**Background**

Contractors who wash solar arrays still work from ladders and walkways with poles. They want a radio-controlled solar panel cleaning robot that drives on the modules and washes them with water while the operator stands clear. We are a specialist maker of cleaning machines and sell through dealers, who also repair them with hand tools. We expect to build 200 a year. It is a premium product: reliability comes first, but cost still counts. We have our own machining, sheet-metal, welding and assembly shops, and regular suppliers of castings, mouldings, extrusions, printed parts, rubber, coatings and electronics.

**Goals**

- Clean a strip at least 1,000 mm wide in one pass, travelling either way.
- Travel at 35 m/min or more on slopes up to 10 degrees, and work on wet glass up to 15 degrees.
- Cross 100 mm gaps between modules.
- Work three hours on a charge from a 48 V battery, at a mean draw of 380 W.
- Stop before the edge of the array, and hold still on the slope without power. An emergency stop must be in reach from either side.
- Turn freely without winding up its water hose or running over it.

**Constraints**

- Water: mains pressure up to 6 bar, through a G3/8 hose coupling. The hose weighs 3 kg and can pull with 100 N, downward or along the slope.
- Van space: 1,500 mm long, 1,350 mm wide and 350 mm high.
- Mass: 70 kg at most, ready to work. Broken down without tools, no single load over 40 kg.
- Two people lift it, with 300 N on each handhold. A safety rope may pull with 1,200 N.
- Outdoor use at 5 to 40 °C, in spray and grit. Electrical units to IP65.

The designer's answer:

**What slope, hose and rope demand**

I estimate 54 kg and work the loads at 61 kg, in case the pieces come out heavy. I take 20 degrees of slope, so that the required 15 has reserve.

- Climbing: 61 × 9.81 × sin 20° + 100 N of hose = 305 N.
- Grip at 54 kg: (181 + 100) / 498 = 0.56 of friction.
- Lifting: 61 × 9.81 / 2 = 299 N at each handhold.

**Getting across the glass**

1. **A roller brush at each end.** One brush washes ahead of the robot and the other wipes away its tread marks, whichever way it travels. Three 350 mm discs at each end would also cover the width. But they need six driven shafts in place of two, and 350 mm of length at each end where a hooded roller needs 193 mm.

2. **Tracks.** A 136 mm wheel would drop 22 mm into a 100 mm gap and strike the next frame. Two toothed belts, 85 mm wide on 520 mm centres, bridge it. Four rollers carry each lower run.

3. **One motor at the rear, one at the front.** Each unit is 205 mm long and the hull is 298 mm wide inside, so they cannot lie end to end. The right track is driven at its rear pulley and the left at its front.
   - Need: 305 × 0.0611 / 2 = 9.3 N m per track, plus up to 88 × 0.0611 / 2 = 2.7 N m against one brush while the other is over a gap. If both swept the way the robot travels, it would be 5.4 N m.
   - Supply: 0.64 × 28 × 0.9 = 16 N m rated, 32 peak, at 41 m/min.
   - Key at peak: 32,000 / 10 / (22 × 2.5) = 58 MPa on the 6061 pulley.
   - Holding brake: at least 9.3 / 28 = 0.33 N m at the motor.
   - A 6003 bearing on a stub in the track plate carries the pulley's outer end.

4. **A belt that comes off sideways.** Its 5 mm guide must pass both rims, which takes π × 5 = 16 mm of idler travel. The idler moves 20 mm inward.

**Washing 1,150 mm inside a 1,350 mm van**

5. **The brush motor goes inside the roller.** Beside it, 190 mm of the width would wash nothing, and this brush would need 1,152 + 190 + 2 × 24 = 1,390 mm. A 52 mm gear motor fits in an octagonal 6063 tube, 57 mm across flats inside. It gives 0.57 × 12 × 0.9 = 6.2 N m, or 88 N at the bristle tips. Twelve bought segments make the brush. A foam ring at each end takes up their growth with heat. The controller turns the two brushes against each other, both sweeping outward into their skirts, so that their drags on the glass largely cancel.

6. **Heads that slide on.** Two milled forks per head straddle ears of the hull and rest on hardened bushes; spring-loaded lock pins keep them there. A head of about 10 kg, 145 mm out, puts 98 × 145 / 37 / 2 = 192 N on each height screw. Two turns let the bristles in by 2.5 × 145 / 37 = 10 mm. Over obstacles the head can lift 7 degrees, which raises the brush by 145 × sin 7° = 18 mm. There the fork's heel, where the slot is shallower, meets the ear. With a slot of one depth the heel would have to be 56 mm long and would run into the belt.

7. **Water beside the bristles.** Each extruded rail has twelve fan nozzles at 95 mm pitch. Together the 24 pass 6 l/min at 3 bar. A pipe arches over the brush, 5.6 mm clear of the bristles, to feed the rail from the beam side.

**Keeping the hose off the brushes**

8. **A boom on a swivel.** With a fixed coupling at the rear, the robot would reverse over its hose. The hollow boom puts the coupling's end 786 mm from the mast and, unloaded, passes 40 mm above a fully lifted hood.
   - Tube, 25 mm square with a 2 mm wall, at its root: 100 × 586 / 1,308 = 45 MPa.
   - Mast bearings, 52.5 mm apart: 78,600 / 52.5 = 1,500 N each.
   - Bend at the end under 100 N downward: 100 × 586³ / (3 × 69,000 × 16,345) = 6 mm in the tube, 100 × (786³ − 586³) / (3 × 69,000 × 32,552) = 4 mm in the root and, by estimate, 6 mm in spindle and play. The top plate adds at most 39,300 × 94 / (26,000 × 5,125) × 786 = 22 mm, if it twists freely between its hatches. That makes 38 mm. A head lifted 20 degrees would leave only 8 mm, hence the stop at 7.

**A hull for rope, hands and spray**

9. **Welded 5052 sheet.** A casting would need large tooling for 200 hulls a year. Two 5 mm sides carry motors, tracks and heads; one bent 2 mm sheet forms the floor and both noses. The rope's eye screws into a 12 mm plate behind the rear brow. Handles of 10 mm rod see 150 × 35.5 / 85.5 = 62 MPa at their tapped feet.

10. **Seal each unit, not the hull.** The finger recesses under the lids interrupt the seal, so the hull is splash-proof and drains. The electronics sit in a bought IP66 box.

11. **Edges and stops.** Four ultrasonic sensors look down 375 mm from the robot's centre. At 41 m/min on 10 degrees, with 0.15 s of delay and a friction of 0.45, it stops in 190 mm if the hose hangs slack. The brush ahead is then already past the edge, and the one behind, if it kept turning, would push the robot on with up to 88 N and stretch the 190 mm to 330. So the controller stops the brushes with the tracks. The controller reads the slope and allows 30 m/min up to 15 degrees and 20 up to 20. One emergency stop is on the front lid and one on each side.

**How the pieces are made at 200 a year**

- Sheet pieces: laser-cut, bent or rolled. Hoods are 1.5 mm sheet, with plain arcs and flanges that need no press tool.
- Pulleys and idlers: sawn from bought toothed bar, then turned and pocketed.
- Axles, stubs, plugs and swivel: turned. Forks, end caps and boom ends: milled.
- Spray rail: extruded with its water bore, then drilled and tapped.
- Gaskets, end skirts and cushion rings: steel-rule dies. Long skirts: laser-cut.
- Grip cups and lead guards: sintered nylon, since moulds would not pay.
- Bought: gear motors, belts, bristle segments, bearings, battery, drivers, sensors, stops, valve, fittings, nozzles and hinges.

**Leads and hoses**

Every lead to the control box ends in a plug, so the box stays shut. Each head has one power plug and one hose. Both cross its beam at the pivot's height, so lifting moves them there by only 54 × sin 7° = 7 mm, and run on behind a sheet duct.

**Assembly**

1. Weld and coat the hull; press in the bushes and pin on the stop pads.
2. Fit rollers, motors, pulleys and idlers, then the belts, then the track plates; tighten the belts.
3. Fit rope eye, switch and ports, then control box, battery tray and leads.
4. Build the swivel and valve on the top plate and screw it in. Fit battery, fenders, lids and boom.
5. Screw each brush motor to its stub and end cap and slide it into the roller; add the idle end, then beam, hood, lead, hose and duct.
6. Slide on the heads, plug them in, and set bristles and skirts.

For a belt change, unplug the side stop inside the hull and draw out its lead, which runs through the belt's loop; fender and track plate then come off from outside. For the battery, turn the boom aside, open the rear lid, unplug the battery and undo two thumb screws.

**Check against the brief**

- Strip of 1,000 mm, both ways: met, 1,152 mm.
- 35 m/min up to 10 degrees: met by the drive, 41 m/min.
- Wet glass at 15 degrees: to be tested. It needs 0.46 of friction with full hose pull. If both brushes swept the way the robot travels, it would need up to (137 + 100 + 2 × 88) / 512 = 0.81, more than the 0.7 specified for the tread. As they turn against each other, the drags largely cancel; with one brush over a gap it still takes (137 + 100 + 88) / 512 = 0.63. That is within the 0.7 only while the bristles carry less than 512 − 325 / 0.7 = 48 N of the heads' weight; how much the height screws keep off them is still to be calculated. A worn or dirty tread may slip. How the robot washes with the brushes turning so, and how it grips with part of the heads' weight on the bristles, has to be tested.
- Gaps of 100 mm: to be tested. The tracks bridge them, but the sensors see them as edges. If the controller waits out the gap, 100 + 190 = 290 of the 375 mm are used with a slack hose. Under its full pull it would take 100 + 400 = 500 mm, so gaps need a lower speed.
- Three hours: to be tested. 48 × 25 / 380 = 3.2 h, but three hours take 95 % of a new pack, so a cold or aged one may fall short. At 80 % of its capacity it gives 2.5 h; to last three hours even then, the pack must grow to 30 Ah.
- Edge stop: missed on a poor tread, else to be tested on wet glass. With the hose's full 100 N pulling downhill and a friction of 0.45, I get about 400 mm at 10 degrees, more than the 375 mm there are, and at 15 degrees it would not stop at all. The safety rope must be on at all work, from an anchor above, taken up as the robot climbs and too short to let the robot's centre pass the lower edge. How it follows strips and turns, clear of brushes, mast and hose and with jerks under 1,200 N, has to be worked out. Holding without power: to be tested with the brakes. Emergency stop from either side: met, by a button on each track plate, 310 mm in from the heads' ends.
- Hose: G3/8 is met; 6 bar is to be leak-tested. The 100 N put 45 MPa on the boom tube's weld, where 6061 yields at about 105; a fatigue sum is still missing. Free turning, clear of hose and rope, is to be tested: under 100 N downward the boom bends by up to 38 mm, and it has 40 mm above a fully lifted hood. Over the rope eye, 397 mm from the mast, it has only 15 mm when the ring stands upright, and can bend there by 11 + 3 + 3 = 17 mm, so it may catch on the eye. The boom must go up, for which the van leaves 350 − 295 = 55 mm, or the eye down. To stay under the boom, the heads lift by only 18 mm at the brush. At the hood corners, up to 876 mm from the mast, the hose lies over the hood.
- Van space: met, 1,348 × 1,213 × 295 mm of 1,500 × 1,350 × 350, with the boom to the rear.
- 70 kg: met by estimate, 54 to 61 kg, to be weighed. Heads and battery come off without tools, which leaves 61 − 2 × 10 − 7 = 34 kg at most, under the 40.
- 300 N per handhold: met in the rod, 62 MPa against a yield of about 205; the bending of the 4 mm track plate at its feet isn't calculated yet. At 61 kg each person lifts 299 N, which leaves no reserve for more weight.
- Rope, 1,200 N: to be tested. I estimate 90 MPa in the nose, about half its yield, provided that the welds carry the pull to the hull sides. Beside them the sheet softens to a yield of 90 or less, so the stress there must be known before release. The first hull gets a pull test.
- IP65: met by each electrical unit, not by the hull.
- 5 to 40 °C: to be tested. The brush motor sheds its heat mainly through its stub and the wet end cap.
- Grit: the bearings are sealed; wear of belts, pulleys and swivel seals needs an endurance run.
- Repair with hand tools: shown for belts and battery. A way for dealers to change the pressed-in bearings must be found.
- Cost: not costed.

**Sliding off the array**

The short rope, with its anchor and its way of following the robot, is not yet in the model that follows. It holds up the release.

design.py (build123d, millimetres) builds the pieces and their assembly, and ends with product, the parts list, where each made piece names the folder of its shop programs. Its other words: bodies: what moves as one, the first standing still; joins: how the copies of a body hold; joints: a tree, each at 0 in the pose drawn; stops: copies that meet at the end of a range; couples: gears, screws, belts and cables; rolls: how it runs on the floor; cables: drawn only; order: each copy with the way it comes from, and how far; show: about six seconds of the product at work; along: threaded on before the wire is fixed; yearly: how many are made in a year; spec: the ratings, loads, sizes and flows of such a product; drives: what moves each axis; tools: tool points with their payload. Part 1 of 4:

FILE: design.py
"""Tracked solar panel cleaning robot with two hooded roller brushes and a hose boom.

x runs across, y along the travel, z up from the glass. The right track and the rear brush head are drawn;
the left track and the front head are the same pieces, turned half round about z.
"""
import math

from build123d import *


# ---- Threads and standard parts
PITCH = {3: 0.5, 4: 0.7, 5: 0.8, 6: 1, 8: 1.25, 10: 1.5}
CLEAR = {3: 3.4, 4: 4.5, 5: 5.5, 6: 6.6, 8: 9}
KEY_AF = {3: 2, 4: 2.5, 5: 3, 6: 4, 8: 5}  # sockets of button and countersunk heads
BUTTON_D = {3: 5.7, 4: 7.6, 5: 9.5, 6: 10.5}  # ISO 7380
CAP_D = {4: 7, 5: 8.5, 6: 10, 8: 13}  # ISO 4762
SUNK = 2.24  # ISO 10642 head, in thread diameters
CLINCH = {4: (5.4, 7.9), 5: (6.4, 8.7)}  # shank, body
G18, G14, G38 = (9.73, 0.907), (13.16, 1.337), (16.66, 1.337)  # ISO 228 pipe threads: diameter, pitch
B6001, B6003, B6804, B6807 = (12, 28, 8), (17, 35, 10), (20, 32, 7), (35, 47, 7)  # bore, outside, width
CIRCLIPS = {12: (11.5, 1.8, 3.3), 17: (16.2, 2.3, 3.8)}  # DIN 471, by shaft: groove, ring's width, height of its lugs
CIRCLIP_T, CIRCLIP_SLOT, CIRCLIP_GAP, CIRCLIP_LUG_W, CIRCLIP_HOLE = 1, 1.1, 3.3, 3.4, 1.7
PENNY, SMALL_PENNY, SPINDLE_WASHER = (6.4, 20, 1.5), (5.3, 20, 1.5), (6.4, 16, 1.5)  # washers on shaft ends: bore, outside, thickness
LARGE_WASHER = (8.4, 24, 2)  # ISO 7093 M8
DRILL_POINT = 118
LEAD = 0.5  # lead-in chamfer
SEAT_FIT, JOURNAL_FIT = 0.02, 0.01  # interference of the bearings, which are sealed, stainless and C3: N7 seats, k5 journals
# Screws are A2 stainless and go in with medium threadlocker; plugs, nozzles and pipe threads with thread sealant

# ---- Hull
HULL_X, SIDE_T = 154, 5  # half width, side plates
INNER_X = HULL_X - SIDE_T
BELLY_T, BELLY_R = 2, 3
BELLY_Z, KEEL_Y = 24, 300  # floor of the hull
NOSE_Y, NOSE_HIGH, CROWN_Y, CROWN_Z = 352, 158, 334, 180
NOSE_LOW = 118  # below it the nose falls back at 45 degrees
KEEL_Z = NOSE_LOW - (NOSE_Y - KEEL_Y)
WELL_Y, DECK_Z = 316, 166  # the well in which the lids lie
CHEEK_T, CHEEK_Y, CHEEK_Z = 3, (305, 335), (116, 124, 145)  # stepped plate in the slit between nose and fender
TOP_T, TOP_R, TOP_PLAY = 5, 7.5, 0.5  # thick enough for a hand on the boom's end; it drops in with play on every side
TOP_X, TOP_FLANGE_Z = INNER_X - TOP_PLAY, 133
TOP_SCREW_Y, TOP_SCREW_Z = (-220, -60, 60, 220), 149
HATCH_X, HATCH_END, HATCH_R, HATCH_NECK = 124, 284, 10, (105, 232, 8)  # openings under the lids, narrower beside the grips
HATCH_REAR_Y, HATCH_FRONT_Y = 25, -98
GRIP_Y, GRIP_L, GRIP_LOW, GRIP_DEPTH, GRIP_R = 269, 56, 147, 16, 5  # finger recesses under the lids' free corners
CUP_T, CUP_TOP, CUP_FOOT = 2, 177, 12  # the cup that lines a recess
CUP_X, CUP_L = INNER_X - GRIP_DEPTH - CUP_T, GRIP_L + 2 * CUP_T
CUP_NOTCH_X, CUP_NOTCH_L = CUP_X - TOP_PLAY, CUP_L + 2 * TOP_PLAY
GROMMET_AT, GROMMET_D = (321, 106), 12  # a sensor's lead passes with its plug on
DRAIN_AT, DRAIN_D = (132, 285), 8
OUTLET_Z, OUTLET_THREAD = 132, 14  # water socket in each nose
PANEL_Z, SWITCH_X, AERIAL_X, SWITCH_THREAD, AERIAL_THREAD = 136, -50, 132, 16, 10  # rear face
EYE_Y, EYE_Z = (NOSE_Y + CROWN_Y) / 2, (NOSE_HIGH + CROWN_Z) / 2  # on the rear brow, so that the rope runs 23 above the hood and under the boom
EYE_THREAD, EYE_HOLE, EYE_PLATE = 10, 11, (120, 22, 12)
SOCKET_X, SOCKET_THREAD = -112, 16  # brush power socket under each nose
SOCKET_Y, SOCKET_Z = (NOSE_Y + KEEL_Y) / 2, (NOSE_LOW + KEEL_Z) / 2

# ---- Lids
LID_X, LID_END, LID_TOP, LID_H, LID_T = 151.5, 315, 181, 13, 2
REAR_LID_Y, FRONT_LID_Y = 9, -82  # the hinged edges
LID_LENGTHS = {"rear": LID_END - REAR_LID_Y, "front": LID_END + FRONT_LID_Y}
LID_OPEN, LID_BAR = 90, (280, 6, 8)  # the bar spreads the hinges' moment along the rim
HINGE_X, HINGE_W, HINGE_Z, HINGE_OFF, HINGE_KNUCKLE = 86, 24, 172, 8, 3.2  # HINGE_OFF: pin to lid
HINGE_SCREW_X, HINGE_SCREW_Z, HINGE_FOOT_Y, HINGE_SEAT = 7.5, 173, -9, 7
GASKET_T, GASKET_W, GASKET_OUT, GASKET_BYPASS = 3, 16, 1, 8  # soft EPDM foam of 4 kPa, squeezed to 2 by the lid's rim with 10 N at the magnet
MAGNET_Y, MAGNET_D, STRIKE_T = 293, 16, 1.5
STOP_Y, STOP_D, STOP_RISE, STOP_THREAD, STOP_HOLE = -226, 44, 32, 22, 22.3  # the dome on the front lid is the emergency stop; IEC 60947-5-1 hole

# ---- Fenders and handles
FENDER_X, FENDER_Y, FENDER_Z, FENDER_R, FENDER_T = 280, 331, 147, 18, 2
FENDER_LOW, FENDER_FLANGE_Z, FENDER_FLANGE_Y, FENDER_NOTCH = 100, 160, 235, (18, 10)  # the notch passes a sensor's lead
FENDER_SCREW_Y, FENDER_OUT_Z, FENDER_HULL_Y, FENDER_HULL_Z = (-240, 0, 240), 112, (-180, 0, 180), 154  # all are driven from outside
HANDLE_D, HANDLE_SPAN, HANDLE_X, HANDLE_Z, HANDLE_ANGLE, HANDLE_R = 10, 128, 313.5, 81, 50, 10
HANDLE_FOOT_Z, HANDLE_TAP, HANDLE_DRILL = 62, 10, 12

# ---- Tracks: HTD 8M belts with a tread and a centre guide
TRACK_PITCH, TRACK_TEETH, TRACK_W, WHEELBASE, AXLE_Z = 8, 48, 85, 520, 68
TRACK_PLD, TRACK_TOOTH = 0.686, ((1.1, 3.3), (2.1, 2.2), (2.55, 0))  # half a tooth: along the belt, below the land
TREAD_GROOVE, TREAD_DEPTH, GUIDE_W, GUIDE_H = 4, 3, 10, 5
AXLE_Y = WHEELBASE / 2
PULLEY_R = TRACK_TEETH * TRACK_PITCH / (2 * math.pi) - TRACK_PLD
PULLEY_L, PULLEY_RIM_R, PULLEY_HUB_D, PULLEY_WEB, WEB_HOLES = 88, 52.5, 44, 14, (74, 6, 22)  # WEB_HOLES: circle, count, diameter
PULLEY_GROOVE_R, PULLEY_GROOVE_DEPTH, PULLEY_CLEAR_D, PULLEY_POCKET = 2.8, 3.6, 25, (PULLEY_L - PULLEY_WEB) / 2
GUIDE_GROOVE_W, GUIDE_GROOVE_DEPTH = GUIDE_W + 1, GUIDE_H + 0.5
DRIVE_SHAFT_D, DRIVE_HUB_L, DRIVE_KEY, DRIVE_KEYWAY = 20, 36, (6, 28, 3.5), 2.8  # DIN 6885 key: size, length, seat
TRACK_MOTOR_FLANGE, TRACK_MOTOR_PILOT, TRACK_MOTOR_PCD, TRACK_MOTOR_L = 60, 50, 70, 205
PLATE_T, PLATE_R = 4, 5
PLATE_X = FENDER_X - FENDER_T - PLATE_T
SPAN, TRACK_X = PLATE_X - HULL_X, (PLATE_X + HULL_X) / 2
PULLEY_X = TRACK_X - PULLEY_L / 2
PLATE_LOW, PLATE_TOP, PLATE_Y = 22, 124, 305
ROLLER_Y, ROLLER_D, ROLLER_L, ROLLER_BORE, ROLLER_AXLE_D = (-150, -50, 50, 150), 46, 84, 24, 15
ROLLER_Z = AXLE_Z - PULLEY_R + TRACK_TOOTH[0][1] + ROLLER_D / 2
ROLLER_GROOVE_DEPTH = GUIDE_GROOVE_DEPTH - 3
POST_Y, POST_Z, POST_D = (-110, 110), 88, 16
END_TAP, END_DRILL = 17, 21  # M6 in the ends of axles, posts and stubs
IDLER_AXLE_D, IDLER_AXLE_L = 21, SPAN - 1
STUB_D, STUB_PILOT = 22, 12
BLOCK_T, BLOCK_H, BLOCK_OUT, BLOCK_IN = 12, 40, 28, 42  # tension block, about the idler's axis
BLOCK_SLOT, BLOCK_SCREWS = (-5, 20), ((-20, 13), (34, -13))  # travel of the axle, of which the belt's guide needs 16 to pass the rims; fixing holes
SENSOR_X, SENSOR_Y, SENSOR_Z, SENSOR_THREAD, SENSOR_L, SENSOR_LEAD_Z = 245, 375, 86, 18, 50, 97
TAB_W, TAB_X, ARM_LOW = 34, 228, 52
# A further emergency stop faces outward from each track plate, beside the handle, where the boom cannot cover it
SIDE_STOP_AT, SIDE_STOP_D, SIDE_STOP_RISE, SIDE_STOP_TAIL = (160, 72), 40, 20, 32

# ---- Brush heads
BRUSH_Y, BRUSH_Z = 500, 70  # axis
HEAD_X, HOOD_R, HOOD_Z, HOOD_T, HOOD_ARC, HOOD_BEND_R = 600, 100, 60, 1.5, 62, 3
RIM_R, RIM_W = 103.5, 17
HOOD_Y, HOOD_X = 91, HEAD_X - RIM_W - 0.2  # outside of the flanges; half length
STRIP_TOP, STRIP_LOW, STRIP_T, STRIP_SCREWS, STRIP_PITCH, STRIP_SCREW_Z = 102, 74, 2, 10, 129, 93
STRIP_SCREW_X = [(k - (STRIP_SCREWS - 1) / 2) * STRIP_PITCH for k in range(STRIP_SCREWS)]
SKIRT_T, SKIRT_LOW = 3, 18
SKIRT_SLOT, SLOT_W = 15, 4  # the skirts are pushed up as far as the head is let down, and stay clear of the glass
STRIP_X = HEAD_X + SKIRT_T
END_SCREW_Y = (-72, -24, 24, 72)
BEAM_T, BEAM_LOW, BEAM_SCREW_X, BEAM_SCREW_Z = 6, 46, 586.5, (59, 73, 87)
BEAM_Y = BRUSH_Y - HOOD_Y - BEAM_T
HOOD_SCREW_X, HOOD_SCREW_Z = (-275, -200, 200, 275), 87
CAP_T, CAP_WALL, CAP_POCKET_Y, CAP_POCKET_R, CAP_CORNER, CAP_PILOT_H = 25, 5, 77, 92, 8, 1.5
# One unbroken roller on an octagonal tube, with its gear motor inside one end
SEGMENTS, SEGMENT_L, SEGMENT_D, TUFT_ROWS, TUFTS, TUFT_T, TUFT_CROWN = 12, 96, 72, 4, 16, 7, 6
BRUSH_X = SEGMENTS * SEGMENT_L / 2
CUSHION_T, CUSHION_FITTED = 6, 4  # a foam ring at each end presses the stack together; the hubs grow 0.8 in all over 40 K
CORE_W, CORE_WALL, CORE_PLAY = 60, 1.5, 0.3
PLUG_X, PLUG_W = BRUSH_X + CUSHION_FITTED, CORE_W - 2 * CORE_WALL - CORE_PLAY
PLUG_D, PLUG_FLANGE, PLUG_L, PLUG_CORNER_D, PLUG_BORE, DRIVE_PLUG_L = 76, 3, 14, 60.5, 43, 20
HUB_D, HUB_FLANGE, HUB_COLLAR_D, HUB_RECESS, HUB_PCD = 58, 11, 38.5, (36, 6), 48  # the stubs on which the roller runs
HUB_SEAT = HEAD_X - CAP_WALL - PLUG_X - PLUG_FLANGE
MOTOR_PILOT_L, MOTOR_GAP = 2, 2  # MOTOR_GAP: from the motor's case, which stands still, to the turning plug
MOTOR_STUB_L = HUB_SEAT + PLUG_FLANGE + PLUG_L + MOTOR_GAP + MOTOR_PILOT_L
BRUSH_MOTOR_D, BRUSH_MOTOR_L, BRUSH_MOTOR_PCD, BRUSH_SHAFT_D, SMALL_KEY, SMALL_KEYWAY = 52, 190, 28, 14, (5, 16, 3), 2.3  # DIN 6885 key
# The motor's lead comes with its plug on, 19 across, which passes the stub's bore and the beam's slot. A guard and a duct shut it off from the brush
PLUG_WAY, CHANNEL_ANGLE, CHANNEL_W, CHANNEL_DEPTH, CHANNEL_SLOT = 20, -7, 9, 10, (-5, 10)
LANE_Y, LANE_Z, CROSSING_X, CROSSING, CROSSING_BORE = -84, 62, 95, (36, PLUG_WAY), (32, 9)  # lead and hose along the beam, their slots in it, and the grommets' bore
GUARD_Z, GUARD_R, GUARD_END, GUARD_WALL, GUARD_PLAY, GUARD_GRIP = 66, 36, -31, 1.6, 0.5, 0.4  # GUARD_R: of the lead's bend; GUARD_GRIP: its squeeze on the end cap
GUARD_SCREW_Y, GUARD_SCREW_SPAN, GUARD_EAR = -52, 22, (9, 3)
DUCT_T, DUCT_IDLE_X, DUCT_Y, DUCT_LOW, DUCT_KNEE, DUCT_TOP = 1, -500, -79, 48, 79, 96
# Mount: a fork on each side straddles an ear of the hull and slides home on the bush in it
PIVOT_Y, PIVOT_Z, LIFT, PIN_D, LOCK_THREAD = 355, 62, 7, 10, (16, 1.5)  # LIFT: a hood then stays 40 below the boom, which the hose can bend by 38
BUSH_BORE, BUSH_D, BUSH_L, BUSH_OVER = 10.3, 18, 20, 0.02  # DIN 179, n6 outside
BUSH_SEAT_D = 17.97  # H7 from an undersize reamer, so that the aluminium ear still grips the bush when it is hot
EAR_H, EAR_Y, FORK_X = 28, 400, HULL_X - SIDE_T / 2
EAR_TOP = PIVOT_Z + EAR_H / 2
FORK_IN, FORK_OUT, FORK_SLOT, FORK_LOW, FORK_ROOF, FORK_TOP = 15, 21, 10, 46, 83, 95
FORK_HEEL = 16.8  # a longer one would meet the belt
FORK_STOP = PIVOT_Z + (EAR_H / 2 + FORK_HEEL * math.sin(math.radians(LIFT))) / math.cos(math.radians(LIFT))  # the slot's lower roof at the heel
FORK_SEAT_D, FORK_SEAT_X, FORK_FLARE, FORK_FLARE_L = BUSH_D + 0.2, BUSH_L / 2 + 0.4, 3, 10  # seat and slot open out toward the heel
FORK_SCREW_X, FORK_SCREW_Z, FORK_TAP, FORK_DRILL = (-9.5, 12.5), (58, 84), 12, 15
HEIGHT_BOLT_Y, HEIGHT_BOLT_L = 392, 30  # backed off two turns it lets the bristles in by 10, the usual depth; four turns at most
# The bolt's swivelling steel tip stands on a steel pad that straddles the ear: 200 N make 13 MPa under the tip and 3 on the ear
BOLT_TIP_D, REST, REST_ROOF, REST_SLOT, REST_PIN_D, REST_PIN_DROP = 4.5, (8, 14, 12), 3, SIDE_T + 0.4, 3, 8  # REST: the pad's width, length and height
# Spray rail behind the strip, fed at the roller's idle end by a pipe that arches over the bristles
RAIL_X, RAIL_W, RAIL_WEB, RAIL_LOW, RAIL_BOSS, RAIL_TOP, RAIL_BORE, RAIL_BORE_Z = 545, 14.5, 7, 72, 88, 100, 6.8, 80
RAIL_Y = HOOD_Y - HOOD_T - RAIL_W / 2
NOZZLES, NOZZLE_PITCH = 12, 95  # each fan wets 167 with the bristles in by 10, and 113 with them in by 20
RAIL_TAP, INLET_TAP, INLET_DRILL = 11, 8, 11
NOZZLE_X = [(k - (NOZZLES - 1) / 2) * NOZZLE_PITCH for k in range(NOZZLES)]
HOSE_D, NOZZLE_TAP, NOZZLE_DRILL, ARCH_R, ARCH_OFF = 8, 8.5, 10, 79.5, 13  # ARCH_OFF: from the rail's end to the pipe
LEG_Y, LEG_KNEE_Z, LEG_R, LEG_END_Z = -81.5, 90, 16, 52  # the pipe's upright leg at the beam, down to its elbow
LUG_W, LUG_H, LUG_Z, LUG_OVER, LUG_TAP, LUG_DRILL = 12, 10, 80, 7, 6.5, 9  # the lug that ties that leg to the end cap

# ---- Swivel and boom, heights from the top plate
MAST_Y, MAST_FLANGE_D, MAST_FLANGE_T, MAST_D, MAST_TOP_D, MAST_H = -36, 60, 5, 40, 37, 52
MAST_PCD, MAST_PILOT_D, MAST_PILOT_L = 50, 36, 8
MAST_BORE, CHAMBER_D, CHAMBER_W = 17.5, 21, 8
SEAL_Z, SEAL_GROOVE_D, SEAL_GROOVE_W, SEAL = (22, 39), 20.2, 2.8, (17, 2)  # O-rings in the post, squeezed 20 %
WEEP_Z, WEEP_D = (16.5, 42.7), 2  # what passes a seal runs out here, short of the bearings
LANDS, WAIST_D, NECK_D, RAMP = ((13, 24.5), (36.5, 44.5)), 15.6, 15, 15  # the spindle's ground sealing lands; its port lies in the waist between them
PORT_Z, PORT_D, PORT_SEAT_X, BRAZE_GAP, PIPE_WALL = 30.5, 6, 14, 0.1, 1
FEED_D, FEED_R, FEED_ANGLE, FEED_STRAIGHT, ELBOW_X, ELBOW_Z, ELBOW_SEAT = 8, 20, 25, 16, 88, 20, 7
BOOM_W, BOOM_WALL, BOOM_L, BOOM_Z, BOOM_HUB_D = 25, 2, 758, 55, 31
BOOM_BORE, COLLAR_D, SPINDLE_BORE, SPINDLE_THREAD, THREAD_TOP, STEM_D, STEM_TOP = 16, 23.5, 7, 12, 91, 10, 106
ROOT_L, END_L, SPIGOT_W, SPIGOT_L, PASSAGE_D, PASSAGE_Z = 200, 20, 20.8, 10, 9, 9
RISER_D, RISER_R, RISER_Z, RISER_Y, RISER_START = 15, 25, 119, 172, 14
FOOT_T, FOOT_W, FOOT_Y, FOOT_SCREWS, FOOT_TAP, FOOT_DRILL = 6, 24, (-14, 21), (8, 14), 7.5, 9  # flange that holds the riser down
RISER_SEAL, GLAND, RISER_SEAT, WELL_D, WELL_DEPTH = (15, 2), (18.2, 2.6), (15.2, 8), 12, 17  # O-ring under the flange, squeezed 20 %
GLAND_RAMP = 30  # of the lead-in by which the ring, riding on the riser, enters its gland
RISER_RAMP, RISER_BLEND, RISER_TIP_R = 15, 3, 0.2  # ISO 3601-2 lead-in on the riser's lower end, and the rounds of its two edges
BOOM_TAP, BOOM_DRILL = 11, 15  # hose port in the boom's end face, so that the coupling swings clear over the hoods
VALVE_H, TEE_DROP = 30, 13

# ---- Battery and control box
BATTERY, BATTERY_Y, BATTERY_FOOT = (230, 170, 118), 137, 8
BATTERY_SOCKET, BOW_X, BOW = (SWITCH_X, 50), 92, (110, 30, 8)  # carrying bows: span, height, thickness
TRAY_T, TRAY_PLAY, TRAY_LIP, TRAY_FLANGE, TRAY_H = 2, 1, 24, 22, 122
FLOOR_Z = BELLY_Z + BELLY_T
TRAY_X, TRAY_Y = BATTERY[0] / 2 + TRAY_PLAY + TRAY_T, BATTERY[1] / 2 + TRAY_PLAY + TRAY_T
TRAY_SCREWS, TRAY_WINDOW, CLAMP_SCREW_Y = (70, 55), (170, 70), 100
BAR_W, BAR_T, PAD_L, PAD_T = 30, 3, 150, 3
BOX, BOX_Y, BOX_WALL, BOX_FLOOR, BOX_LID_H, BOX_CORNER = (220, 120, 66), -168, 4, 6, 16, (100, 50)  # its whole lid lies under the front hatch
UNIT_X, UNIT_Y, UNIT_HOLE_Y, UNIT, UNIT_FLANGE_T = (-62, 0, 62), -2, 33, (56, 54, 26), 2  # driver, contactor, driver
POWER_ROW, SIGNAL_ROW = 24, 53  # heights of the sockets in the box's rear wall
PORTS = {"right track": ("Power", -78), "rear brush": ("Power", -46), "supply": ("Supply", 0), "front brush": ("Power", 46), "left track": ("Power", 78),
         "sensor 1": ("Signal", -84), "sensor 2": ("Signal", -43), "stop": ("Signal", -26), "left stop": ("Signal", -9), "right stop": ("Signal", 9),
         "valve": ("Signal", 26), "sensor 3": ("Signal", 43), "aerial": ("Aerial", 63), "sensor 4": ("Signal", 84)}
SOCKETS = {"Supply": ((28, 1), 19, 14), "Power": ((20, 1), 19, 14), "Head": ((SOCKET_THREAD, 1), 19, 14), "Signal": ((8, 1), 16, 8),
           "Aerial": ((6.35, 0.706), 16, 8)}  # thread, barrel, depth
LEADS = {"supply": 12, "track": 9, "brush": 8, "signal": 4, "link": 3}  # outside diameters
STANDOFF_L, BOARD_X, BOARD_Y, BOARD_T, BOARD_R = 40, 95, (-41, 36), 1.6, 3
BOARD_Z = BOX_FLOOR + UNIT_FLANGE_T + STANDOFF_L
UNIT_HOLES = [(x, UNIT_Y + s * UNIT_HOLE_Y) for x in UNIT_X for s in (-1, 1)]
BOARD_HOLES = [(x, y) for x, y in UNIT_HOLES if x]
BOARD_LINK_X = {"rear bus": -44, "supply": -18, "coil": 18, "front bus": 44}

UP = (Align.CENTER, Align.CENTER, Align.MIN)
DOWN = (Align.CENTER, Align.CENTER, Align.MAX)
CUT = Mode.SUBTRACT


# ---------------------------------------------------------------- Sketches and cutters that many pieces share
def profile(*corners):
    """A face through corners (x, y) or (x, y, radius)."""
    with BuildSketch() as face:
        Polygon(*[c[:2] for c in corners], align=None)
        for x, y, radius in (c for c in corners if len(c) == 3):
            fillet(face.vertices().sort_by_distance((x, y, 0))[0], radius)
    return face.sketch


def mirrored(*half):
    """The corners of an outline that is the same to both sides of x = 0."""
    return [*half, *[(-c[0], *c[1:]) for c in reversed(half)]]


def folded(points, t, r):
    """The section of sheet that lies t to the left of the line through points, bent with inner radius r."""
    ways = [(Vector(b) - Vector(a)).normalized() for a, b in zip(points, points[1:])]
    near, far = [], []
    for point, a, b in zip(points, [ways[0], *ways], [*ways, ways[-1]]):
        other = Vector(point) + Vector(-a.Y - b.Y, a.X + b.X) * (t / (1 + a.dot(b)))
        turn = a.cross(b).Z
        radii = () if abs(turn) < 1e-9 else (r + t, r) if turn > 0 else (r, r + t)
        near.append((*point, *radii[:1]))
        far.append((other.X, other.Y, *radii[1:]))
    return profile(*near, *reversed(far))


def core_d(d, pitch=None):
    """The tap drill."""
    return round(round((d - (pitch or PITCH[d])) / 0.05 + 0.01) * 0.05, 2)


def point_l(d):
    return d / 2 / math.tan(math.radians(DRILL_POINT / 2))


def drilled(d, depth, thread=0, thread_depth=0):
    """A blind hole down from z = 0 with the drill's point, tapped at its mouth if a thread is given."""
    with BuildPart() as hole:
        with BuildSketch(Plane.XZ):
            Polygon((0, 0), (d / 2, 0), (d / 2, -depth), (0, -depth - point_l(d)), align=None)
        revolve(axis=Axis.Z)
        if thread:
            Cylinder(thread / 2, thread_depth, align=DOWN)
    return hole.part


def tapped(d, thread_depth, depth, pitch=None):
    return drilled(core_d(d, pitch), depth, d, thread_depth)


def at(x, y, z, way=(0, 0, 1), x_dir=None):
    """A place whose z points along way."""
    return Location(Plane((x, y, z), x_dir=x_dir or ((0, 1, 0) if abs(way[0]) > 0.9 else (1, 0, 0)), z_dir=way))


X, Y, Z, NX, NY, NZ = (1, 0, 0), (0, 1, 0), (0, 0, 1), (-1, 0, 0), (0, -1, 0), (0, 0, -1)
SLOPE = (0, math.sqrt(0.5), -math.sqrt(0.5))  # square to the nose's underside
BROW = tuple(Vector(0, CROWN_Z - NOSE_HIGH, NOSE_Y - CROWN_Y).normalized())  # square to its upper slope
EYE_PLACE = at(0, EYE_Y, EYE_Z, BROW)
HALF_TURN = Rot(0, 0, 180)


def twice(*places):
    """Places on the right track or rear head, then the same on the left track or front head."""
    return [*places, *[HALF_TURN * p for p in places]]


def square(x, y):
    return [(i * x, j * y) for i in (-1, 1) for j in (-1, 1)]


def ring_of(pcd, count, start=0):
    return [(pcd / 2 * math.cos(a), pcd / 2 * math.sin(a)) for a in (math.radians(start + 360 * k / count) for k in range(count))]


TRACK_MOTOR_HOLES = [(AXLE_Y + y, AXLE_Z + z) for y, z in ring_of(TRACK_MOTOR_PCD, 4, 45)]
AXLE_HOLES = [*[(y, ROLLER_Z) for y in ROLLER_Y], *[(y, POST_Z) for y in POST_Y]]
BLOCK_HOLES = [(y - AXLE_Y, z + AXLE_Z) for y, z in BLOCK_SCREWS]
HANDLE_HOLES = [(s * HANDLE_SPAN / 2, HANDLE_FOOT_Z) for s in (-1, 1)]
FORK_HOLES = [(side * (FORK_X + x), z) for side in (-1, 1) for x in FORK_SCREW_X for z in FORK_SCREW_Z]
HUB_HOLES, MOTOR_HOLES = ring_of(HUB_PCD, 3, 90), ring_of(BRUSH_MOTOR_PCD, 4, CHANNEL_ANGLE + 45)
GUARD_HOLES = [(GUARD_SCREW_Y, GUARD_Z + s * GUARD_SCREW_SPAN / 2) for s in (-1, 1)]
REST_PINS = mirrored((HEIGHT_BOLT_Y, EAR_TOP - REST_PIN_DROP))
FOOT_HOLES = [(s * FOOT_SCREWS[0], FOOT_SCREWS[1]) for s in (-1, 1)]
FLANGE_HOLES = twice(*[at(TOP_X, y, TOP_SCREW_Z, X) for y in TOP_SCREW_Y])
BEAM_END_HOLES = [(s * BEAM_SCREW_X, z) for s in (-1, 1) for z in BEAM_SCREW_Z]
TRAY_HOLES = [(x, BATTERY_Y + y) for x, y in square(*TRAY_SCREWS)]
BOX_HOLES = [(x, BOX_Y + y) for x, y in square(*BOX_CORNER)]
MAST_HOLES = ring_of(MAST_PCD, 4, 45)
LID_PLACES = {"rear": Pos(0, REAR_LID_Y, 0), "front": Pos(0, FRONT_LID_Y, 0) * HALF_TURN}
HINGE_PLACES = [lid * Pos(s * HINGE_X, -HINGE_OFF, HINGE_Z) for lid in LID_PLACES.values() for s in (-1, 1)]
LID_HOLE_X = [s * HINGE_X + k * HINGE_SCREW_X for s, k in square(1, 1)]
HINGE_FEET = [tuple((hinge * Pos(s * HINGE_SCREW_X, HINGE_FOOT_Y)).position)[:2] for hinge in HINGE_PLACES for s in (-1, 1)]


# ---------------------------------------------------------------- Hull, lids and fenders
def make_hull_side():
    """x is the robot's y, y its z."""
    round_r, ear_low = BELLY_R + BELLY_T, PIVOT_Z - EAR_H / 2
    step_y, step_z = HEIGHT_BOLT_Y - REST[1] / 2 - 2, EAR_TOP - REST_ROOF  # the stop pad lies flush in this step
    with BuildPart() as side:
        with BuildSketch():
            add(profile(*mirrored((KEEL_Y, BELLY_Z, round_r), (KEEL_Y + ear_low - BELLY_Z, ear_low, 10), (EAR_Y, ear_low, 8),
                                  (EAR_Y, step_z, 1), (step_y, step_z, 1.5), (step_y, EAR_TOP, 1),
                                  (KEEL_Y + EAR_TOP - KEEL_Z, EAR_TOP, 8), (NOSE_Y, NOSE_LOW, round_r), (NOSE_Y, NOSE_HIGH, round_r),
                                  (CROWN_Y, CROWN_Z, round_r), (WELL_Y, CROWN_Z, round_r), (WELL_Y, DECK_Z))))
            with Locations(*mirrored((GRIP_Y, DECK_Z))):
                RectangleRounded(GRIP_L, 2 * (DECK_Z - GRIP_LOW), GRIP_R, mode=CUT)
        extrude(amount=SIDE_T)
        with Locations((0, 0, SIDE_T)):
            with Locations((AXLE_Y, AXLE_Z)):
                Hole(TRACK_MOTOR_PILOT / 2 + 0.15)
            with Locations(*TRACK_MOTOR_HOLES):
                Hole(CLEAR[5] / 2)
            with Locations(*[(y, FENDER_HULL_Z) for y in FENDER_HULL_Y]):
                Hole(4 / 2)
            with Locations(*AXLE_HOLES, *BLOCK_HOLES):
                Hole(CLEAR[6] / 2)
            with Locations(*mirrored(GROMMET_AT), SIDE_STOP_AT):
                Hole(GROMMET_D / 2)
            with Locations(*REST_PINS):
                Hole(REST_PIN_D / 2)
            with Locations(*mirrored((PIVOT_Y, PIVOT_Z))):
                Hole(BUSH_SEAT_D / 2)
            with Locations(*[(y, TOP_SCREW_Z) for y in TOP_SCREW_Y]):
                CounterSinkHole(CLEAR[4] / 2, SUNK * 4 / 2, counter_sink_angle=90)
    return side.part


def make_stop_pad():
    """Its top lies at z = 0. Its roof bears on the ear, and a spring pin through its cheeks keeps it there."""
    with BuildPart() as pad:
        Box(*REST, align=DOWN)
        with Locations((0, 0, -REST_ROOF)):
            Box(REST_SLOT, *REST[1:], align=DOWN, mode=CUT)
        with Locations(at(0, 0, -REST_PIN_DROP, X)):
            Cylinder(REST_PIN_D / 2, REST[0], mode=CUT)
    return pad.part


def make_nose_cheek():
    """x is the robot's y, y its z."""
    (back, step), (low, ledge, top) = CHEEK_Y, CHEEK_Z
    with BuildPart() as cheek:
        extrude(profile((back, low, 2), (NOSE_Y - 1, low, 2), (NOSE_Y - 1, ledge, 2), (step, ledge, 3), (step, top, 3), (back, top, 2)), amount=CHEEK_T)
    return cheek.part


def make_grip_cup():
    """x is the robot's y, y its z; z runs inward from the hull side. Its walls rise into the lid, and it drains outward."""
    low = GRIP_LOW - CUP_T
    with BuildPart() as cup:
        extrude(profile(*mirrored((CUP_L / 2, low, GRIP_R + CUP_T), (CUP_L / 2, CUP_TOP))), amount=GRIP_DEPTH + CUP_T)
        extrude(profile(*mirrored((CUP_L / 2, low - CUP_FOOT, 3), (CUP_L / 2, CUP_TOP))), amount=CUP_T)
        extrude(profile(*mirrored((GRIP_L / 2, GRIP_LOW, GRIP_R), (GRIP_L / 2, CUP_TOP))), amount=GRIP_DEPTH, mode=CUT)
    return cup.part


def make_belly():
    """Floor and both noses in one sheet."""
    half = [(KEEL_Y, BELLY_Z), (KEEL_Y, KEEL_Z), (NOSE_Y, NOSE_LOW), (NOSE_Y, NOSE_HIGH), (CROWN_Y, CROWN_Z), (WELL_Y, CROWN_Z), (WELL_Y, DECK_Z - TOP_T)]
    with BuildPart() as belly:
        with BuildSketch(Plane.YZ):
            add(folded([*[(-y, z) for y, z in reversed(half)], *half], BELLY_T, BELLY_R))
        extrude(amount=INNER_X, both=True)
        with Locations((0, 0, FLOOR_Z)):
            with Locations(*TRAY_HOLES, *BOX_HOLES):
                Cylinder(CLEAR[5] / 2, BELLY_T, align=DOWN, mode=CUT)
            with Locations(*square(*DRAIN_AT)):
                Cylinder(DRAIN_D / 2, BELLY_T, align=DOWN, mode=CUT)
        for places, d in ((twice(at(0, NOSE_Y, OUTLET_Z, Y)), OUTLET_THREAD + 0.2),
                          (twice(at(SOCKET_X, SOCKET_Y, SOCKET_Z, SLOPE)), SOCKET_THREAD + 0.2),
                          ([at(SWITCH_X, NOSE_Y, PANEL_Z, Y)], SWITCH_THREAD + 0.2),
                          ([EYE_PLACE], EYE_HOLE),
                          ([at(AERIAL_X, NOSE_Y, PANEL_Z, Y)], AERIAL_THREAD + 0.2)):
            with Locations(*places):
                Cylinder(d / 2, 3 * BELLY_T, mode=CUT)
    return belly.part


def make_eye_plate():
    """It takes the safety rope's pull from the eye bolt to the folds of the nose."""
    with BuildPart() as plate:
        with BuildSketch():
            RectangleRounded(*EYE_PLATE[:2], 3)
            Circle(EYE_THREAD / 2, mode=CUT)
        extrude(amount=EYE_PLATE[2])
    return plate.part


def make_top_plate():
    """A bead of sealant fills the seam all round it; the bead is left out"""
    end_y, flange_y, tongue_y = WELL_Y - TOP_PLAY, GRIP_Y - CUP_NOTCH_L / 2, GRIP_Y + CUP_NOTCH_L / 2
    neck_x, neck_y, neck_r = HATCH_NECK
    with BuildPart() as plate:
        with BuildSketch(Plane.XZ):
            add(folded(mirrored((TOP_X, TOP_FLANGE_Z), (TOP_X, DECK_Z)), TOP_T, TOP_R))
        extrude(amount=flange_y, both=True)
        with BuildSketch(Plane.XY.offset(DECK_Z)):
            Rectangle(2 * CUP_NOTCH_X, 2 * end_y)
            with Locations(*[(0, s * (end_y + tongue_y) / 2) for s in (-1, 1)]):
                Rectangle(2 * TOP_X, end_y - tongue_y)
        extrude(amount=-TOP_T)
        with BuildSketch(Plane.XY.offset(DECK_Z)):
            for near, turn in ((HATCH_REAR_Y, 0), (-HATCH_FRONT_Y, 180)):
                add(profile(*mirrored((HATCH_X, near, HATCH_R), (HATCH_X, neck_y, neck_r), (neck_x, neck_y, neck_r), (neck_x, HATCH_END, HATCH_R))), rotation=turn)
            with Locations((0, MAST_Y)):
                Circle(MAST_PILOT_D / 2 + 0.15)
                with Locations(*MAST_HOLES):
                    Circle(CLINCH[5][0] / 2)
                with Locations((ELBOW_X, 0)):
                    Circle(G14[0] / 2 + 0.17)
            with Locations(*HINGE_FEET):
                Circle(3 / 2)
            with Locations((0, MAGNET_Y), (0, -MAGNET_Y)):
                Circle(CLEAR[4] / 2)
        extrude(amount=-TOP_T, mode=CUT)
        with Locations(*FLANGE_HOLES):
            Cylinder(4 / 2, TOP_T, align=DOWN, mode=CUT)
    return plate.part


def lid(length, stop_y=None):
    """A shallow pan, hinged at y = 0. Its corners are notched for the brake and stopped with sealant"""
    low, bend = LID_TOP - LID_H, 2 * LID_T
    with BuildPart() as pan:
        with BuildSketch(Plane.XZ.offset(-bend)):
            add(folded(mirrored((LID_X, low), (LID_X, LID_TOP)), LID_T, LID_T))
        extrude(amount=2 * bend - length)
        with BuildSketch(Plane.YZ):
            add(folded([(length, low), (length, LID_TOP), (0, LID_TOP), (0, low)], LID_T, LID_T))
        extrude(amount=LID_X - bend, both=True)
        with Locations(*[at(x, 0, HINGE_SCREW_Z, NY) for x in LID_HOLE_X]):
            Cylinder(CLEAR[3] / 2, LID_T, align=DOWN, mode=CUT)
        if stop_y:
            with Locations((0, stop_y, LID_TOP)):
                Cylinder(STOP_HOLE / 2, LID_T, align=DOWN, mode=CUT)
    return pan.part


def make_rear_lid():
    return lid(LID_LENGTHS["rear"])


def make_front_lid():
    return lid(LID_LENGTHS["front"], FRONT_LID_Y - STOP_Y)


def make_lid_bar():
    with BuildPart() as bar:
        Box(*LID_BAR)
        with Locations(*[at(x, 0, 0, Y) for x in LID_HOLE_X]):
            Cylinder(CLEAR[3] / 2, LID_BAR[1], mode=CUT)
    return bar.part


def gasket(length):
    """A frame under the lid's rim, which passes inside the two grip cups."""
    x, low, high, grip = LID_X + GASKET_OUT, -GASKET_OUT, length + GASKET_OUT, length - LID_END + GRIP_Y
    near, far, bypass = grip - CUP_NOTCH_L / 2, grip + CUP_NOTCH_L / 2, CUP_NOTCH_X - GASKET_BYPASS
    outer = [(x, low), (x, near), (CUP_NOTCH_X, near), (CUP_NOTCH_X, far), (x, far), (x, high)]
    inner = [(x - GASKET_W, low + GASKET_W), (x - GASKET_W, near - GASKET_BYPASS), (bypass, near - GASKET_BYPASS), (bypass, high - GASKET_W)]
    with BuildPart() as frame:
        with BuildSketch():
            add(profile(*mirrored(*[(*corner, 1.5) for corner in outer])))
            add(profile(*mirrored(*[(*corner, 3) for corner in inner])), mode=CUT)
        extrude(amount=GASKET_T)
    return frame.part


def make_rear_gasket():
    return gasket(LID_LENGTHS["rear"])


def make_front_gasket():
    return gasket(LID_LENGTHS["front"])


def make_fender_top():
    """Its edge stands 1 back from the band's face, for the corner weld."""
    edge_x, edge_y, flat_x = FENDER_X - 1, FENDER_Y - 1, HULL_X + 2 * FENDER_T
    with BuildPart() as top:
        with BuildSketch(Plane.XY.offset(FENDER_Z)):
            add(profile((flat_x, -edge_y), (edge_x, -edge_y, FENDER_R - 1), (edge_x, edge_y, FENDER_R - 1), (flat_x, edge_y)))
        extrude(amount=-FENDER_T)
        with BuildSketch(Plane.XZ):
            add(folded([(HULL_X, FENDER_FLANGE_Z), (HULL_X, FENDER_Z - FENDER_T), (TRACK_X, FENDER_Z - FENDER_T)], FENDER_T, FENDER_T))
        extrude(amount=FENDER_FLANGE_Y, both=True)
        with Locations(*[at(HULL_X, y, FENDER_HULL_Z, NX) for y in FENDER_HULL_Y]):
            Cylinder(CLEAR[4] / 2, FENDER_T, align=DOWN, mode=CUT)
    return top.part


def make_fender_band():
    end_x = HULL_X + 2 * FENDER_T
    with BuildPart() as band:
        with BuildSketch(Plane.XY.offset(FENDER_LOW)):
            add(folded([(end_x, -FENDER_Y), (FENDER_X, -FENDER_Y), (FENDER_X, FENDER_Y), (end_x, FENDER_Y)], FENDER_T, FENDER_R - FENDER_T))
        extrude(amount=FENDER_Z - FENDER_T - FENDER_LOW)
        with BuildSketch(Plane.XZ):
            with Locations((end_x, FENDER_LOW)):
                RectangleRounded(2 * FENDER_NOTCH[0], 2 * FENDER_NOTCH[1], 3)
        extrude(amount=FENDER_Y, both=True, mode=CUT)
        with Locations(*[at(FENDER_X, y, FENDER_OUT_Z, X) for y in FENDER_SCREW_Y]):
            Cylinder(CLEAR[5] / 2, FENDER_T, align=DOWN, mode=CUT)
    return band.part


def handle_path():
    """Corners of the rod's centre line, from the track plate's face at x = 0."""
    reach, rise, y = HANDLE_X - PLATE_X - PLATE_T, HANDLE_Z - HANDLE_FOOT_Z, HANDLE_SPAN / 2
    leg = [(0, 0), (reach - rise / math.tan(math.radians(HANDLE_ANGLE)), 0), (reach, rise)]
    return [*[(x, -y, z) for x, z in leg], *[(x, y, z) for x, z in reversed(leg)]]


def make_handle():
    path = handle_path()
    with BuildPart() as handle:
        with BuildLine():
            FilletPolyline(*path, radius=HANDLE_R)
        with BuildSketch(Plane(path[0], z_dir=X)):
            Circle(HANDLE_D / 2)
        sweep()
        with Locations(at(*path[0], NX), at(*path[-1], NX)):
            add(tapped(6, HANDLE_TAP, HANDLE_DRILL), mode=CUT)
    return handle.part


def make_battery_tray():
    bend = 2 * TRAY_T
    wall = [(TRAY_Y, 0), (TRAY_Y, TRAY_H - TRAY_T), (TRAY_Y + TRAY_FLANGE, TRAY_H - TRAY_T)]
    with BuildPart() as tray:
        with BuildSketch(Plane.YZ):
            add(folded([*[(-y, z) for y, z in reversed(wall)], *wall], TRAY_T, TRAY_T))
        extrude(amount=TRAY_X - bend, both=True)
        with BuildSketch(Plane.XZ):
            add(folded([(-TRAY_X, TRAY_LIP), (-TRAY_X, 0), (TRAY_X, 0), (TRAY_X, TRAY_LIP)], TRAY_T, TRAY_T))
        extrude(amount=TRAY_Y - bend, both=True)
        with BuildSketch(Plane.XZ):
            with Locations((0, TRAY_H / 2)):
                RectangleRounded(*TRAY_WINDOW, HATCH_R)
        extrude(amount=TRAY_Y, both=True, mode=CUT)
        with Locations(*square(*TRAY_SCREWS), *[(0, s * CLAMP_SCREW_Y, TRAY_H - TRAY_T) for s in (-1, 1)]):
            Cylinder(CLINCH[5][0] / 2, TRAY_T, align=UP, mode=CUT)
    return tray.part


def make_battery_bar():
    with BuildPart() as bar:
        with BuildSketch():
            RectangleRounded(BAR_W, 2 * (TRAY_Y + TRAY_FLANGE), 5)
            with Locations((0, CLAMP_SCREW_Y), (0, -CLAMP_SCREW_Y)):
                Circle(CLEAR[5] / 2, mode=CUT)
        extrude(amount=BAR_T)
    return bar.part


def make_battery_pad():
    with BuildPart() as pad:
        with BuildSketch():
            RectangleRounded(BAR_W - 2, PAD_L, 3)
        extrude(amount=PAD_T)
    return pad.part


def make_control_board():
    with BuildPart() as board:
        with BuildSketch():
            with Locations((0, sum(BOARD_Y) / 2)):
                RectangleRounded(2 * BOARD_X, BOARD_Y[1] - BOARD_Y[0], BOARD_R)
            with Locations(*BOARD_HOLES):
                Circle(3.2 / 2, mode=CUT)
        extrude(amount=BOARD_T)
    return board.part


# ---------------------------------------------------------------- Tracks
def make_track_plate():
    """x is the robot's y, y its z. It guards the pulleys from the side; the tab at each end carries an edge sensor."""
    arm_top, tip = SENSOR_Z - PLATE_T - PLATE_R, SENSOR_Y + TAB_W / 2
    with BuildPart() as plate:
        with BuildSketch():
            add(profile(*mirrored((AXLE_Y, PLATE_LOW, 30), (PLATE_Y, ARM_LOW, 20), (tip, ARM_LOW, 10), (tip, arm_top),
                                  (PLATE_Y, arm_top, 10), (PLATE_Y, PLATE_TOP, 10))))
        extrude(amount=PLATE_T)
        for y in (-SENSOR_Y, SENSOR_Y):
            with BuildSketch(Plane((y, 0, 0), x_dir=Y, z_dir=X)):
                add(folded([(SENSOR_Z, TAB_X - PLATE_X), (SENSOR_Z, PLATE_T), (arm_top - 1, PLATE_T)], PLATE_T, PLATE_R))
            extrude(amount=TAB_W / 2, both=True)
            with Locations(at(y, SENSOR_Z, SENSOR_X - PLATE_X, Y)):
                Cylinder(SENSOR_THREAD / 2 + 0.2, PLATE_T, align=DOWN, mode=CUT)
        for holes, d in (([*AXLE_HOLES, *BLOCK_HOLES, *HANDLE_HOLES], CLEAR[6]), ([(AXLE_Y, AXLE_Z)], STUB_PILOT),
                         ([(y, FENDER_OUT_Z) for y in FENDER_SCREW_Y], CLINCH[5][0]), ([SIDE_STOP_AT], STOP_HOLE)):
            with Locations(*holes):
                Cylinder(d / 2, PLATE_T, align=UP, mode=CUT)
    return plate.part


def pulley_section():
    """The bought pulley bar, with hobbed HTD 8M teeth, from which drive pulleys and idlers are cut."""
    with BuildSketch() as section:
        Circle(PULLEY_R)
        with PolarLocations(PULLEY_R, TRACK_TEETH, start_angle=180 / TRACK_TEETH):
            SlotOverall(2 * PULLEY_GROOVE_DEPTH, 2 * PULLEY_GROOVE_R, mode=CUT)
    return section.sketch


def seat(bearing):
    """Corners of a bearing's seat that opens at z = 0, from its mouth to its shoulder."""
    r = (bearing[1] - SEAT_FIT) / 2
    return [(r + LEAD, 0), (r, LEAD), (r, bearing[2])]


def from_end(corners, length):
    return [(r, length - z) for r, z in reversed(corners)]


def pulley(bore):
    with BuildPart() as wheel:
        extrude(pulley_section(), amount=PULLEY_L)
        with BuildSketch(Plane.XZ):
            Polygon((0, 0), *bore, (0, PULLEY_L), align=None)
            with Locations((PULLEY_R, PULLEY_L / 2)):
                Rectangle(2 * GUIDE_GROOVE_DEPTH, GUIDE_GROOVE_W)
        revolve(axis=Axis.Z, mode=CUT)
        with BuildSketch(Plane.XY, Plane.XY.offset(PULLEY_L - PULLEY_POCKET)):
            Circle(PULLEY_RIM_R)
            Circle(PULLEY_HUB_D / 2, mode=CUT)
        extrude(amount=PULLEY_POCKET, mode=CUT)
        with Locations(*ring_of(*WEB_HOLES[:2])):
            Cylinder(WEB_HOLES[2] / 2, PULLEY_L, align=UP, mode=CUT)
    return wheel.part


IDLER_BORE = [*seat(B6003), (PULLEY_CLEAR_D / 2, B6003[2])]
DRIVE_BORE = [(DRIVE_SHAFT_D / 2 + LEAD, 0), (DRIVE_SHAFT_D / 2, LEAD), (DRIVE_SHAFT_D / 2, DRIVE_HUB_L)]


def make_idler():
    return pulley([*IDLER_BORE, *from_end(IDLER_BORE, PULLEY_L)])


def make_drive_pulley():
    with BuildPart() as wheel:
        add(pulley([*DRIVE_BORE, (PULLEY_CLEAR_D / 2, DRIVE_HUB_L), *from_end(IDLER_BORE, PULLEY_L)]))
        Box(DRIVE_SHAFT_D / 2 + DRIVE_KEYWAY, DRIVE_KEY[0], PULLEY_L, align=(Align.MIN, Align.CENTER, Align.MIN), mode=CUT)
    return wheel.part


ROLLER_SEAT = [*seat(B6001), (ROLLER_BORE / 2, B6001[2])]
ROLLER_RIM = [(ROLLER_D / 2 - 1, 0), (ROLLER_D / 2, 1)]


def make_roller():
    with BuildPart() as roller:
        with BuildSketch(Plane.XZ):
            Polygon(*ROLLER_RIM, *from_end(ROLLER_RIM, ROLLER_L), *reversed([*ROLLER_SEAT, *from_end(ROLLER_SEAT, ROLLER_L)]), align=None)
            with Locations((ROLLER_D / 2, ROLLER_L / 2)):
                Rectangle(2 * ROLLER_GROOVE_DEPTH, GUIDE_GROOVE_W, mode=CUT)
        revolve(axis=Axis.Z)
    return roller.part


def journal(d, length, shoulder_d):
    """Corners of a shaft's end at z = 0, up to its shoulder."""
    return [(d / 2 - LEAD, 0), (d / 2, LEAD), (d / 2, length), (shoulder_d / 2, length)]


ROLLER_AXLE_END = journal(B6001[0] + JOURNAL_FIT, (SPAN - ROLLER_L) / 2 + B6001[2], ROLLER_AXLE_D)
IDLER_AXLE_END = journal(B6003[0] + JOURNAL_FIT, (IDLER_AXLE_L - PULLEY_L) / 2 + B6003[2], IDLER_AXLE_D)
POST_END = [(POST_D / 2 - LEAD, 0), (POST_D / 2, LEAD)]
IDLER_CROSS_Z = [IDLER_AXLE_L / 2 + s * (SPAN - BLOCK_T) / 2 for s in (-1, 1)]
# A circlip outside each bearing takes the belt's side thrust from roller or idler into the axle. Where the two grooves begin
ROLLER_CLIP_Z, IDLER_CLIP_Z = [((axle - wheel) / 2 - CIRCLIP_SLOT, (axle + wheel) / 2) for axle, wheel in ((SPAN, ROLLER_L), (IDLER_AXLE_L, PULLEY_L))]


def circlip_grooves(bearing, starts):
    with BuildSketch() as face:
        with Locations(*[(CIRCLIPS[bearing[0]][0] / 2, z) for z in starts]):
            Rectangle(CIRCLIP_SLOT, CIRCLIP_SLOT, align=Align.MIN)
    return face.sketch

def tie_rod(end):
    with BuildPart() as rod:
        with BuildSketch(Plane.XZ):
            Polygon((0, 0), *end, *from_end(end, SPAN), (0, SPAN), align=None)
        revolve(axis=Axis.Z)
        with Locations(at(0, 0, 0, NZ), at(0, 0, SPAN)):
            add(tapped(6, END_TAP, END_DRILL), mode=CUT)
    return rod.part


def make_roller_axle():
    with BuildPart() as axle:
        add(tie_rod(ROLLER_AXLE_END))
        with BuildSketch(Plane.XZ):
            add(circlip_grooves(B6001, ROLLER_CLIP_Z))
        revolve(axis=Axis.Z, mode=CUT)
    return axle.part


def make_plate_post():
    return tie_rod(POST_END)


def make_idler_axle():
    with BuildPart() as axle:
        with BuildSketch(Plane.XZ):
            Polygon((0, 0), *IDLER_AXLE_END, *from_end(IDLER_AXLE_END, IDLER_AXLE_L), (0, IDLER_AXLE_L), align=None)
            add(circlip_grooves(B6003, IDLER_CLIP_Z), mode=CUT)
        revolve(axis=Axis.Z)
        with Locations(*[at(0, 0, z, X) for z in IDLER_CROSS_Z]):
            Cylinder(6 / 2, IDLER_AXLE_D, mode=CUT)
    return axle.part


STUB_BODY_L = (SPAN - PULLEY_L) / 2
STUB_L = B6003[2] + STUB_BODY_L + PLATE_T - LEAD
STUB_JOURNAL = journal(B6003[0] + JOURNAL_FIT, B6003[2], STUB_D)
STUB_SPIGOT = journal(STUB_PILOT - 0.1, PLATE_T - LEAD, STUB_D)


def make_pulley_stub():
    with BuildPart() as stub:
        with BuildSketch(Plane.XZ):
            Polygon((0, 0), *STUB_JOURNAL, *from_end(STUB_SPIGOT, STUB_L), (0, STUB_L), align=None)
        revolve(axis=Axis.Z)
        with Locations((0, 0, STUB_L)):
            add(tapped(6, END_TAP, END_DRILL), mode=CUT)
    return stub.part


def make_tension_block():
    with BuildPart() as block:
        with BuildSketch():
            with Locations(((BLOCK_IN - BLOCK_OUT) / 2, 0)):
                RectangleRounded(BLOCK_IN + BLOCK_OUT, BLOCK_H, 3)
            with Locations((sum(BLOCK_SLOT) / 2, 0)):
                SlotCenterToCenter(BLOCK_SLOT[1] - BLOCK_SLOT[0], B6003[0] + 0.3, mode=CUT)
            with Locations(*BLOCK_SCREWS):
                Circle(6 / 2, mode=CUT)
        extrude(amount=BLOCK_T)
        with Locations(at(-BLOCK_OUT, 0, BLOCK_T / 2, NX)):
            Cylinder(CLEAR[6] / 2, BLOCK_OUT, align=DOWN, mode=CUT)
    return block.part


# ---------------------------------------------------------------- Brush heads; y from the brush's axis, outward
def make_head_beam():
    """x is the robot's x, y its z."""
    with BuildPart() as beam:
        with BuildSketch():
            with Locations((0, (STRIP_TOP + BEAM_LOW) / 2)):
                Rectangle(2 * STRIP_X, STRIP_TOP - BEAM_LOW)
            with Locations(*mirrored((CROSSING_X, LANE_Z))):
                SlotOverall(*CROSSING, mode=CUT)
            with Locations(*[(x, HOOD_SCREW_Z) for x in HOOD_SCREW_X]):
                Circle(CLEAR[4] / 2, mode=CUT)
        extrude(amount=BEAM_T)
        with Locations(*[at(x, z, BEAM_T) for x, z in BEAM_END_HOLES]):
            CounterSinkHole(CLEAR[4] / 2, SUNK * 4 / 2, counter_sink_angle=90)
        with Locations(*[at(x, z, 0, NZ) for x, z in FORK_HOLES]):
            CounterSinkHole(CLEAR[5] / 2, SUNK * 5 / 2, counter_sink_angle=90)
    return beam.part


def make_hood():
    """A rolled arc that runs out in a short flat and an upright flange at each side."""
    sin, cos = math.sin(math.radians(HOOD_ARC)), math.cos(math.radians(HOOD_ARC))
    with BuildPart() as hood:
        with BuildSketch(Plane.YZ):
            for inset, mode in ((0, Mode.ADD), (HOOD_T, CUT)):
                r, y = HOOD_R - inset, HOOD_Y - inset
                knee = HOOD_Z + r * cos - (y - r * sin) * sin / cos
                bend = HOOD_BEND_R + HOOD_T - inset
                add(profile((y, STRIP_LOW), (y, knee, bend), (0, HOOD_Z + r / cos, r), (-y, knee, bend), (-y, STRIP_LOW)), mode=mode)
        extrude(amount=HOOD_X, both=True)
        with BuildSketch(Plane.XZ.offset(-HOOD_Y)):
            with Locations(*[(x, STRIP_SCREW_Z) for x in STRIP_SCREW_X[1:-1]]):
                Circle(CLEAR[3] / 2)
            with Locations((HOOD_X, STRIP_SCREW_Z), (-HOOD_X, STRIP_SCREW_Z)):
                SlotCenterToCenter(2 * (HOOD_X - STRIP_SCREW_X[-1]), CLEAR[3])
        extrude(amount=HOOD_T, mode=CUT)
        with Locations(*[at(x, -HOOD_Y, HOOD_SCREW_Z, NY) for x in HOOD_SCREW_X]):
            Cylinder(CLEAR[4] / 2, HOOD_T, align=DOWN, mode=CUT)
    return hood.part


LEAD_X = HEAD_X - CAP_WALL - LEADS["brush"] / 2  # the motor's lead, lying on the end cap
GUARD_CENTRE = (LEAD_X - GUARD_R, LANE_Y + GUARD_R)
DUCT_MOTOR_X, DUCT_FLANGE_Y = GUARD_CENTRE[0] - 1, HOOD_T - HOOD_Y


def make_lane_duct():
    """It covers lead and hose along the beam, 8 from the bristles. Its flange carries the nuts of the hood's screws; water drains past its lower lip."""
    slope_end = DUCT_KNEE - (DUCT_Y - DUCT_FLANGE_Y)
    with BuildPart() as duct:
        with BuildSketch(Plane.YZ.offset(DUCT_IDLE_X)):
            add(folded([(DUCT_FLANGE_Y, DUCT_TOP), (DUCT_FLANGE_Y, DUCT_KNEE), (DUCT_Y, slope_end), (DUCT_Y, DUCT_LOW), (1 - HOOD_Y, DUCT_LOW)], DUCT_T, 1.5 * DUCT_T))
        extrude(amount=DUCT_MOTOR_X - DUCT_IDLE_X)
        with Locations(*[at(x, DUCT_FLANGE_Y, HOOD_SCREW_Z, NY) for x in HOOD_SCREW_X]):
            Cylinder(CLINCH[4][0] / 2, DUCT_T, align=DOWN, mode=CUT)
    return duct.part


def guard_plan(radius):
    """Seen from above: the corner between beam and end cap, outside that radius about the centre of the lead's bend."""
    (x, y), beam, side = GUARD_CENTRE, GUARD_PLAY - HOOD_Y, GUARD_PLAY - CAP_POCKET_Y
    edge, floor = HEAD_X - CAP_T - GUARD_PLAY, HEAD_X - CAP_WALL
    with BuildSketch() as face:
        with BuildLine():
            Polyline((x + radius, y), (x + radius, GUARD_END), (floor, GUARD_END), (floor, side), (edge, side), (edge, beam), (x, beam), (x, y - radius))
            CenterArc(GUARD_CENTRE, radius, -90, 90)
        make_face()
    return face.sketch


def make_lead_guard():
    """A channel that takes the motor's lead from the duct round the roller's shoulder to the stub, and clamps it on the end cap."""
    seat_r, high = GUARD_R - LEADS["brush"] / 2 + GUARD_GRIP, CHANNEL_W + 2 * GUARD_WALL
    with BuildPart() as guard:
        with BuildSketch(Plane.XY.offset(GUARD_Z)):
            add(guard_plan(seat_r - GUARD_WALL))
        extrude(amount=high / 2, both=True)
        with BuildSketch(Plane.YZ.offset(HEAD_X - CAP_WALL)):
            with Locations((GUARD_SCREW_Y, GUARD_Z)):
                SlotCenterToCenter(GUARD_SCREW_SPAN, GUARD_EAR[0], rotation=90)
            with Locations(*GUARD_HOLES):
                Circle(CLEAR[3] / 2, mode=CUT)
        extrude(amount=-GUARD_EAR[1])
        with BuildSketch(Plane.XY.offset(GUARD_Z)):
            add(guard_plan(seat_r))
        extrude(amount=CHANNEL_W / 2, both=True, mode=CUT)
    return guard.part


def arch(radius, half_width, low, corner=0):
    """The hood's shape at another radius, between upright sides."""
    with BuildSketch() as face:
        with Locations((0, HOOD_Z)):
            Circle(radius)
        with Locations((0, low)):
            Rectangle(2 * half_width, 2 * radius, align=(Align.CENTER, Align.MIN), mode=Mode.INTERSECT)
        if corner:
            fillet(face.vertices().filter_by(lambda v: v.Y > HOOD_Z and abs(v.X) > half_width - 1), corner)
    return face.sketch


CAP_RIM, CAP_LEDGE = (RIM_R, HOOD_Y, BEAM_LOW), (HOOD_R - HOOD_T - 0.2, HOOD_Y - HOOD_T, BEAM_LOW)
CAP_PILOT_D = HUB_RECESS[0] - 0.1


CAP_TAPS = [*[(y, STRIP_SCREW_Z) for y in END_SCREW_Y], *[(-y, z) for y, z in GUARD_HOLES]]


def cap_notch():
    """The lead's way through the cap's side wall."""
    with BuildSketch() as face:
        with Locations(((CAP_POCKET_Y + HOOD_Y) / 2, GUARD_Z)):
            SlotCenterToCenter(HOOD_Y - CAP_POCKET_Y + CHANNEL_W, CHANNEL_W)
    return face.sketch
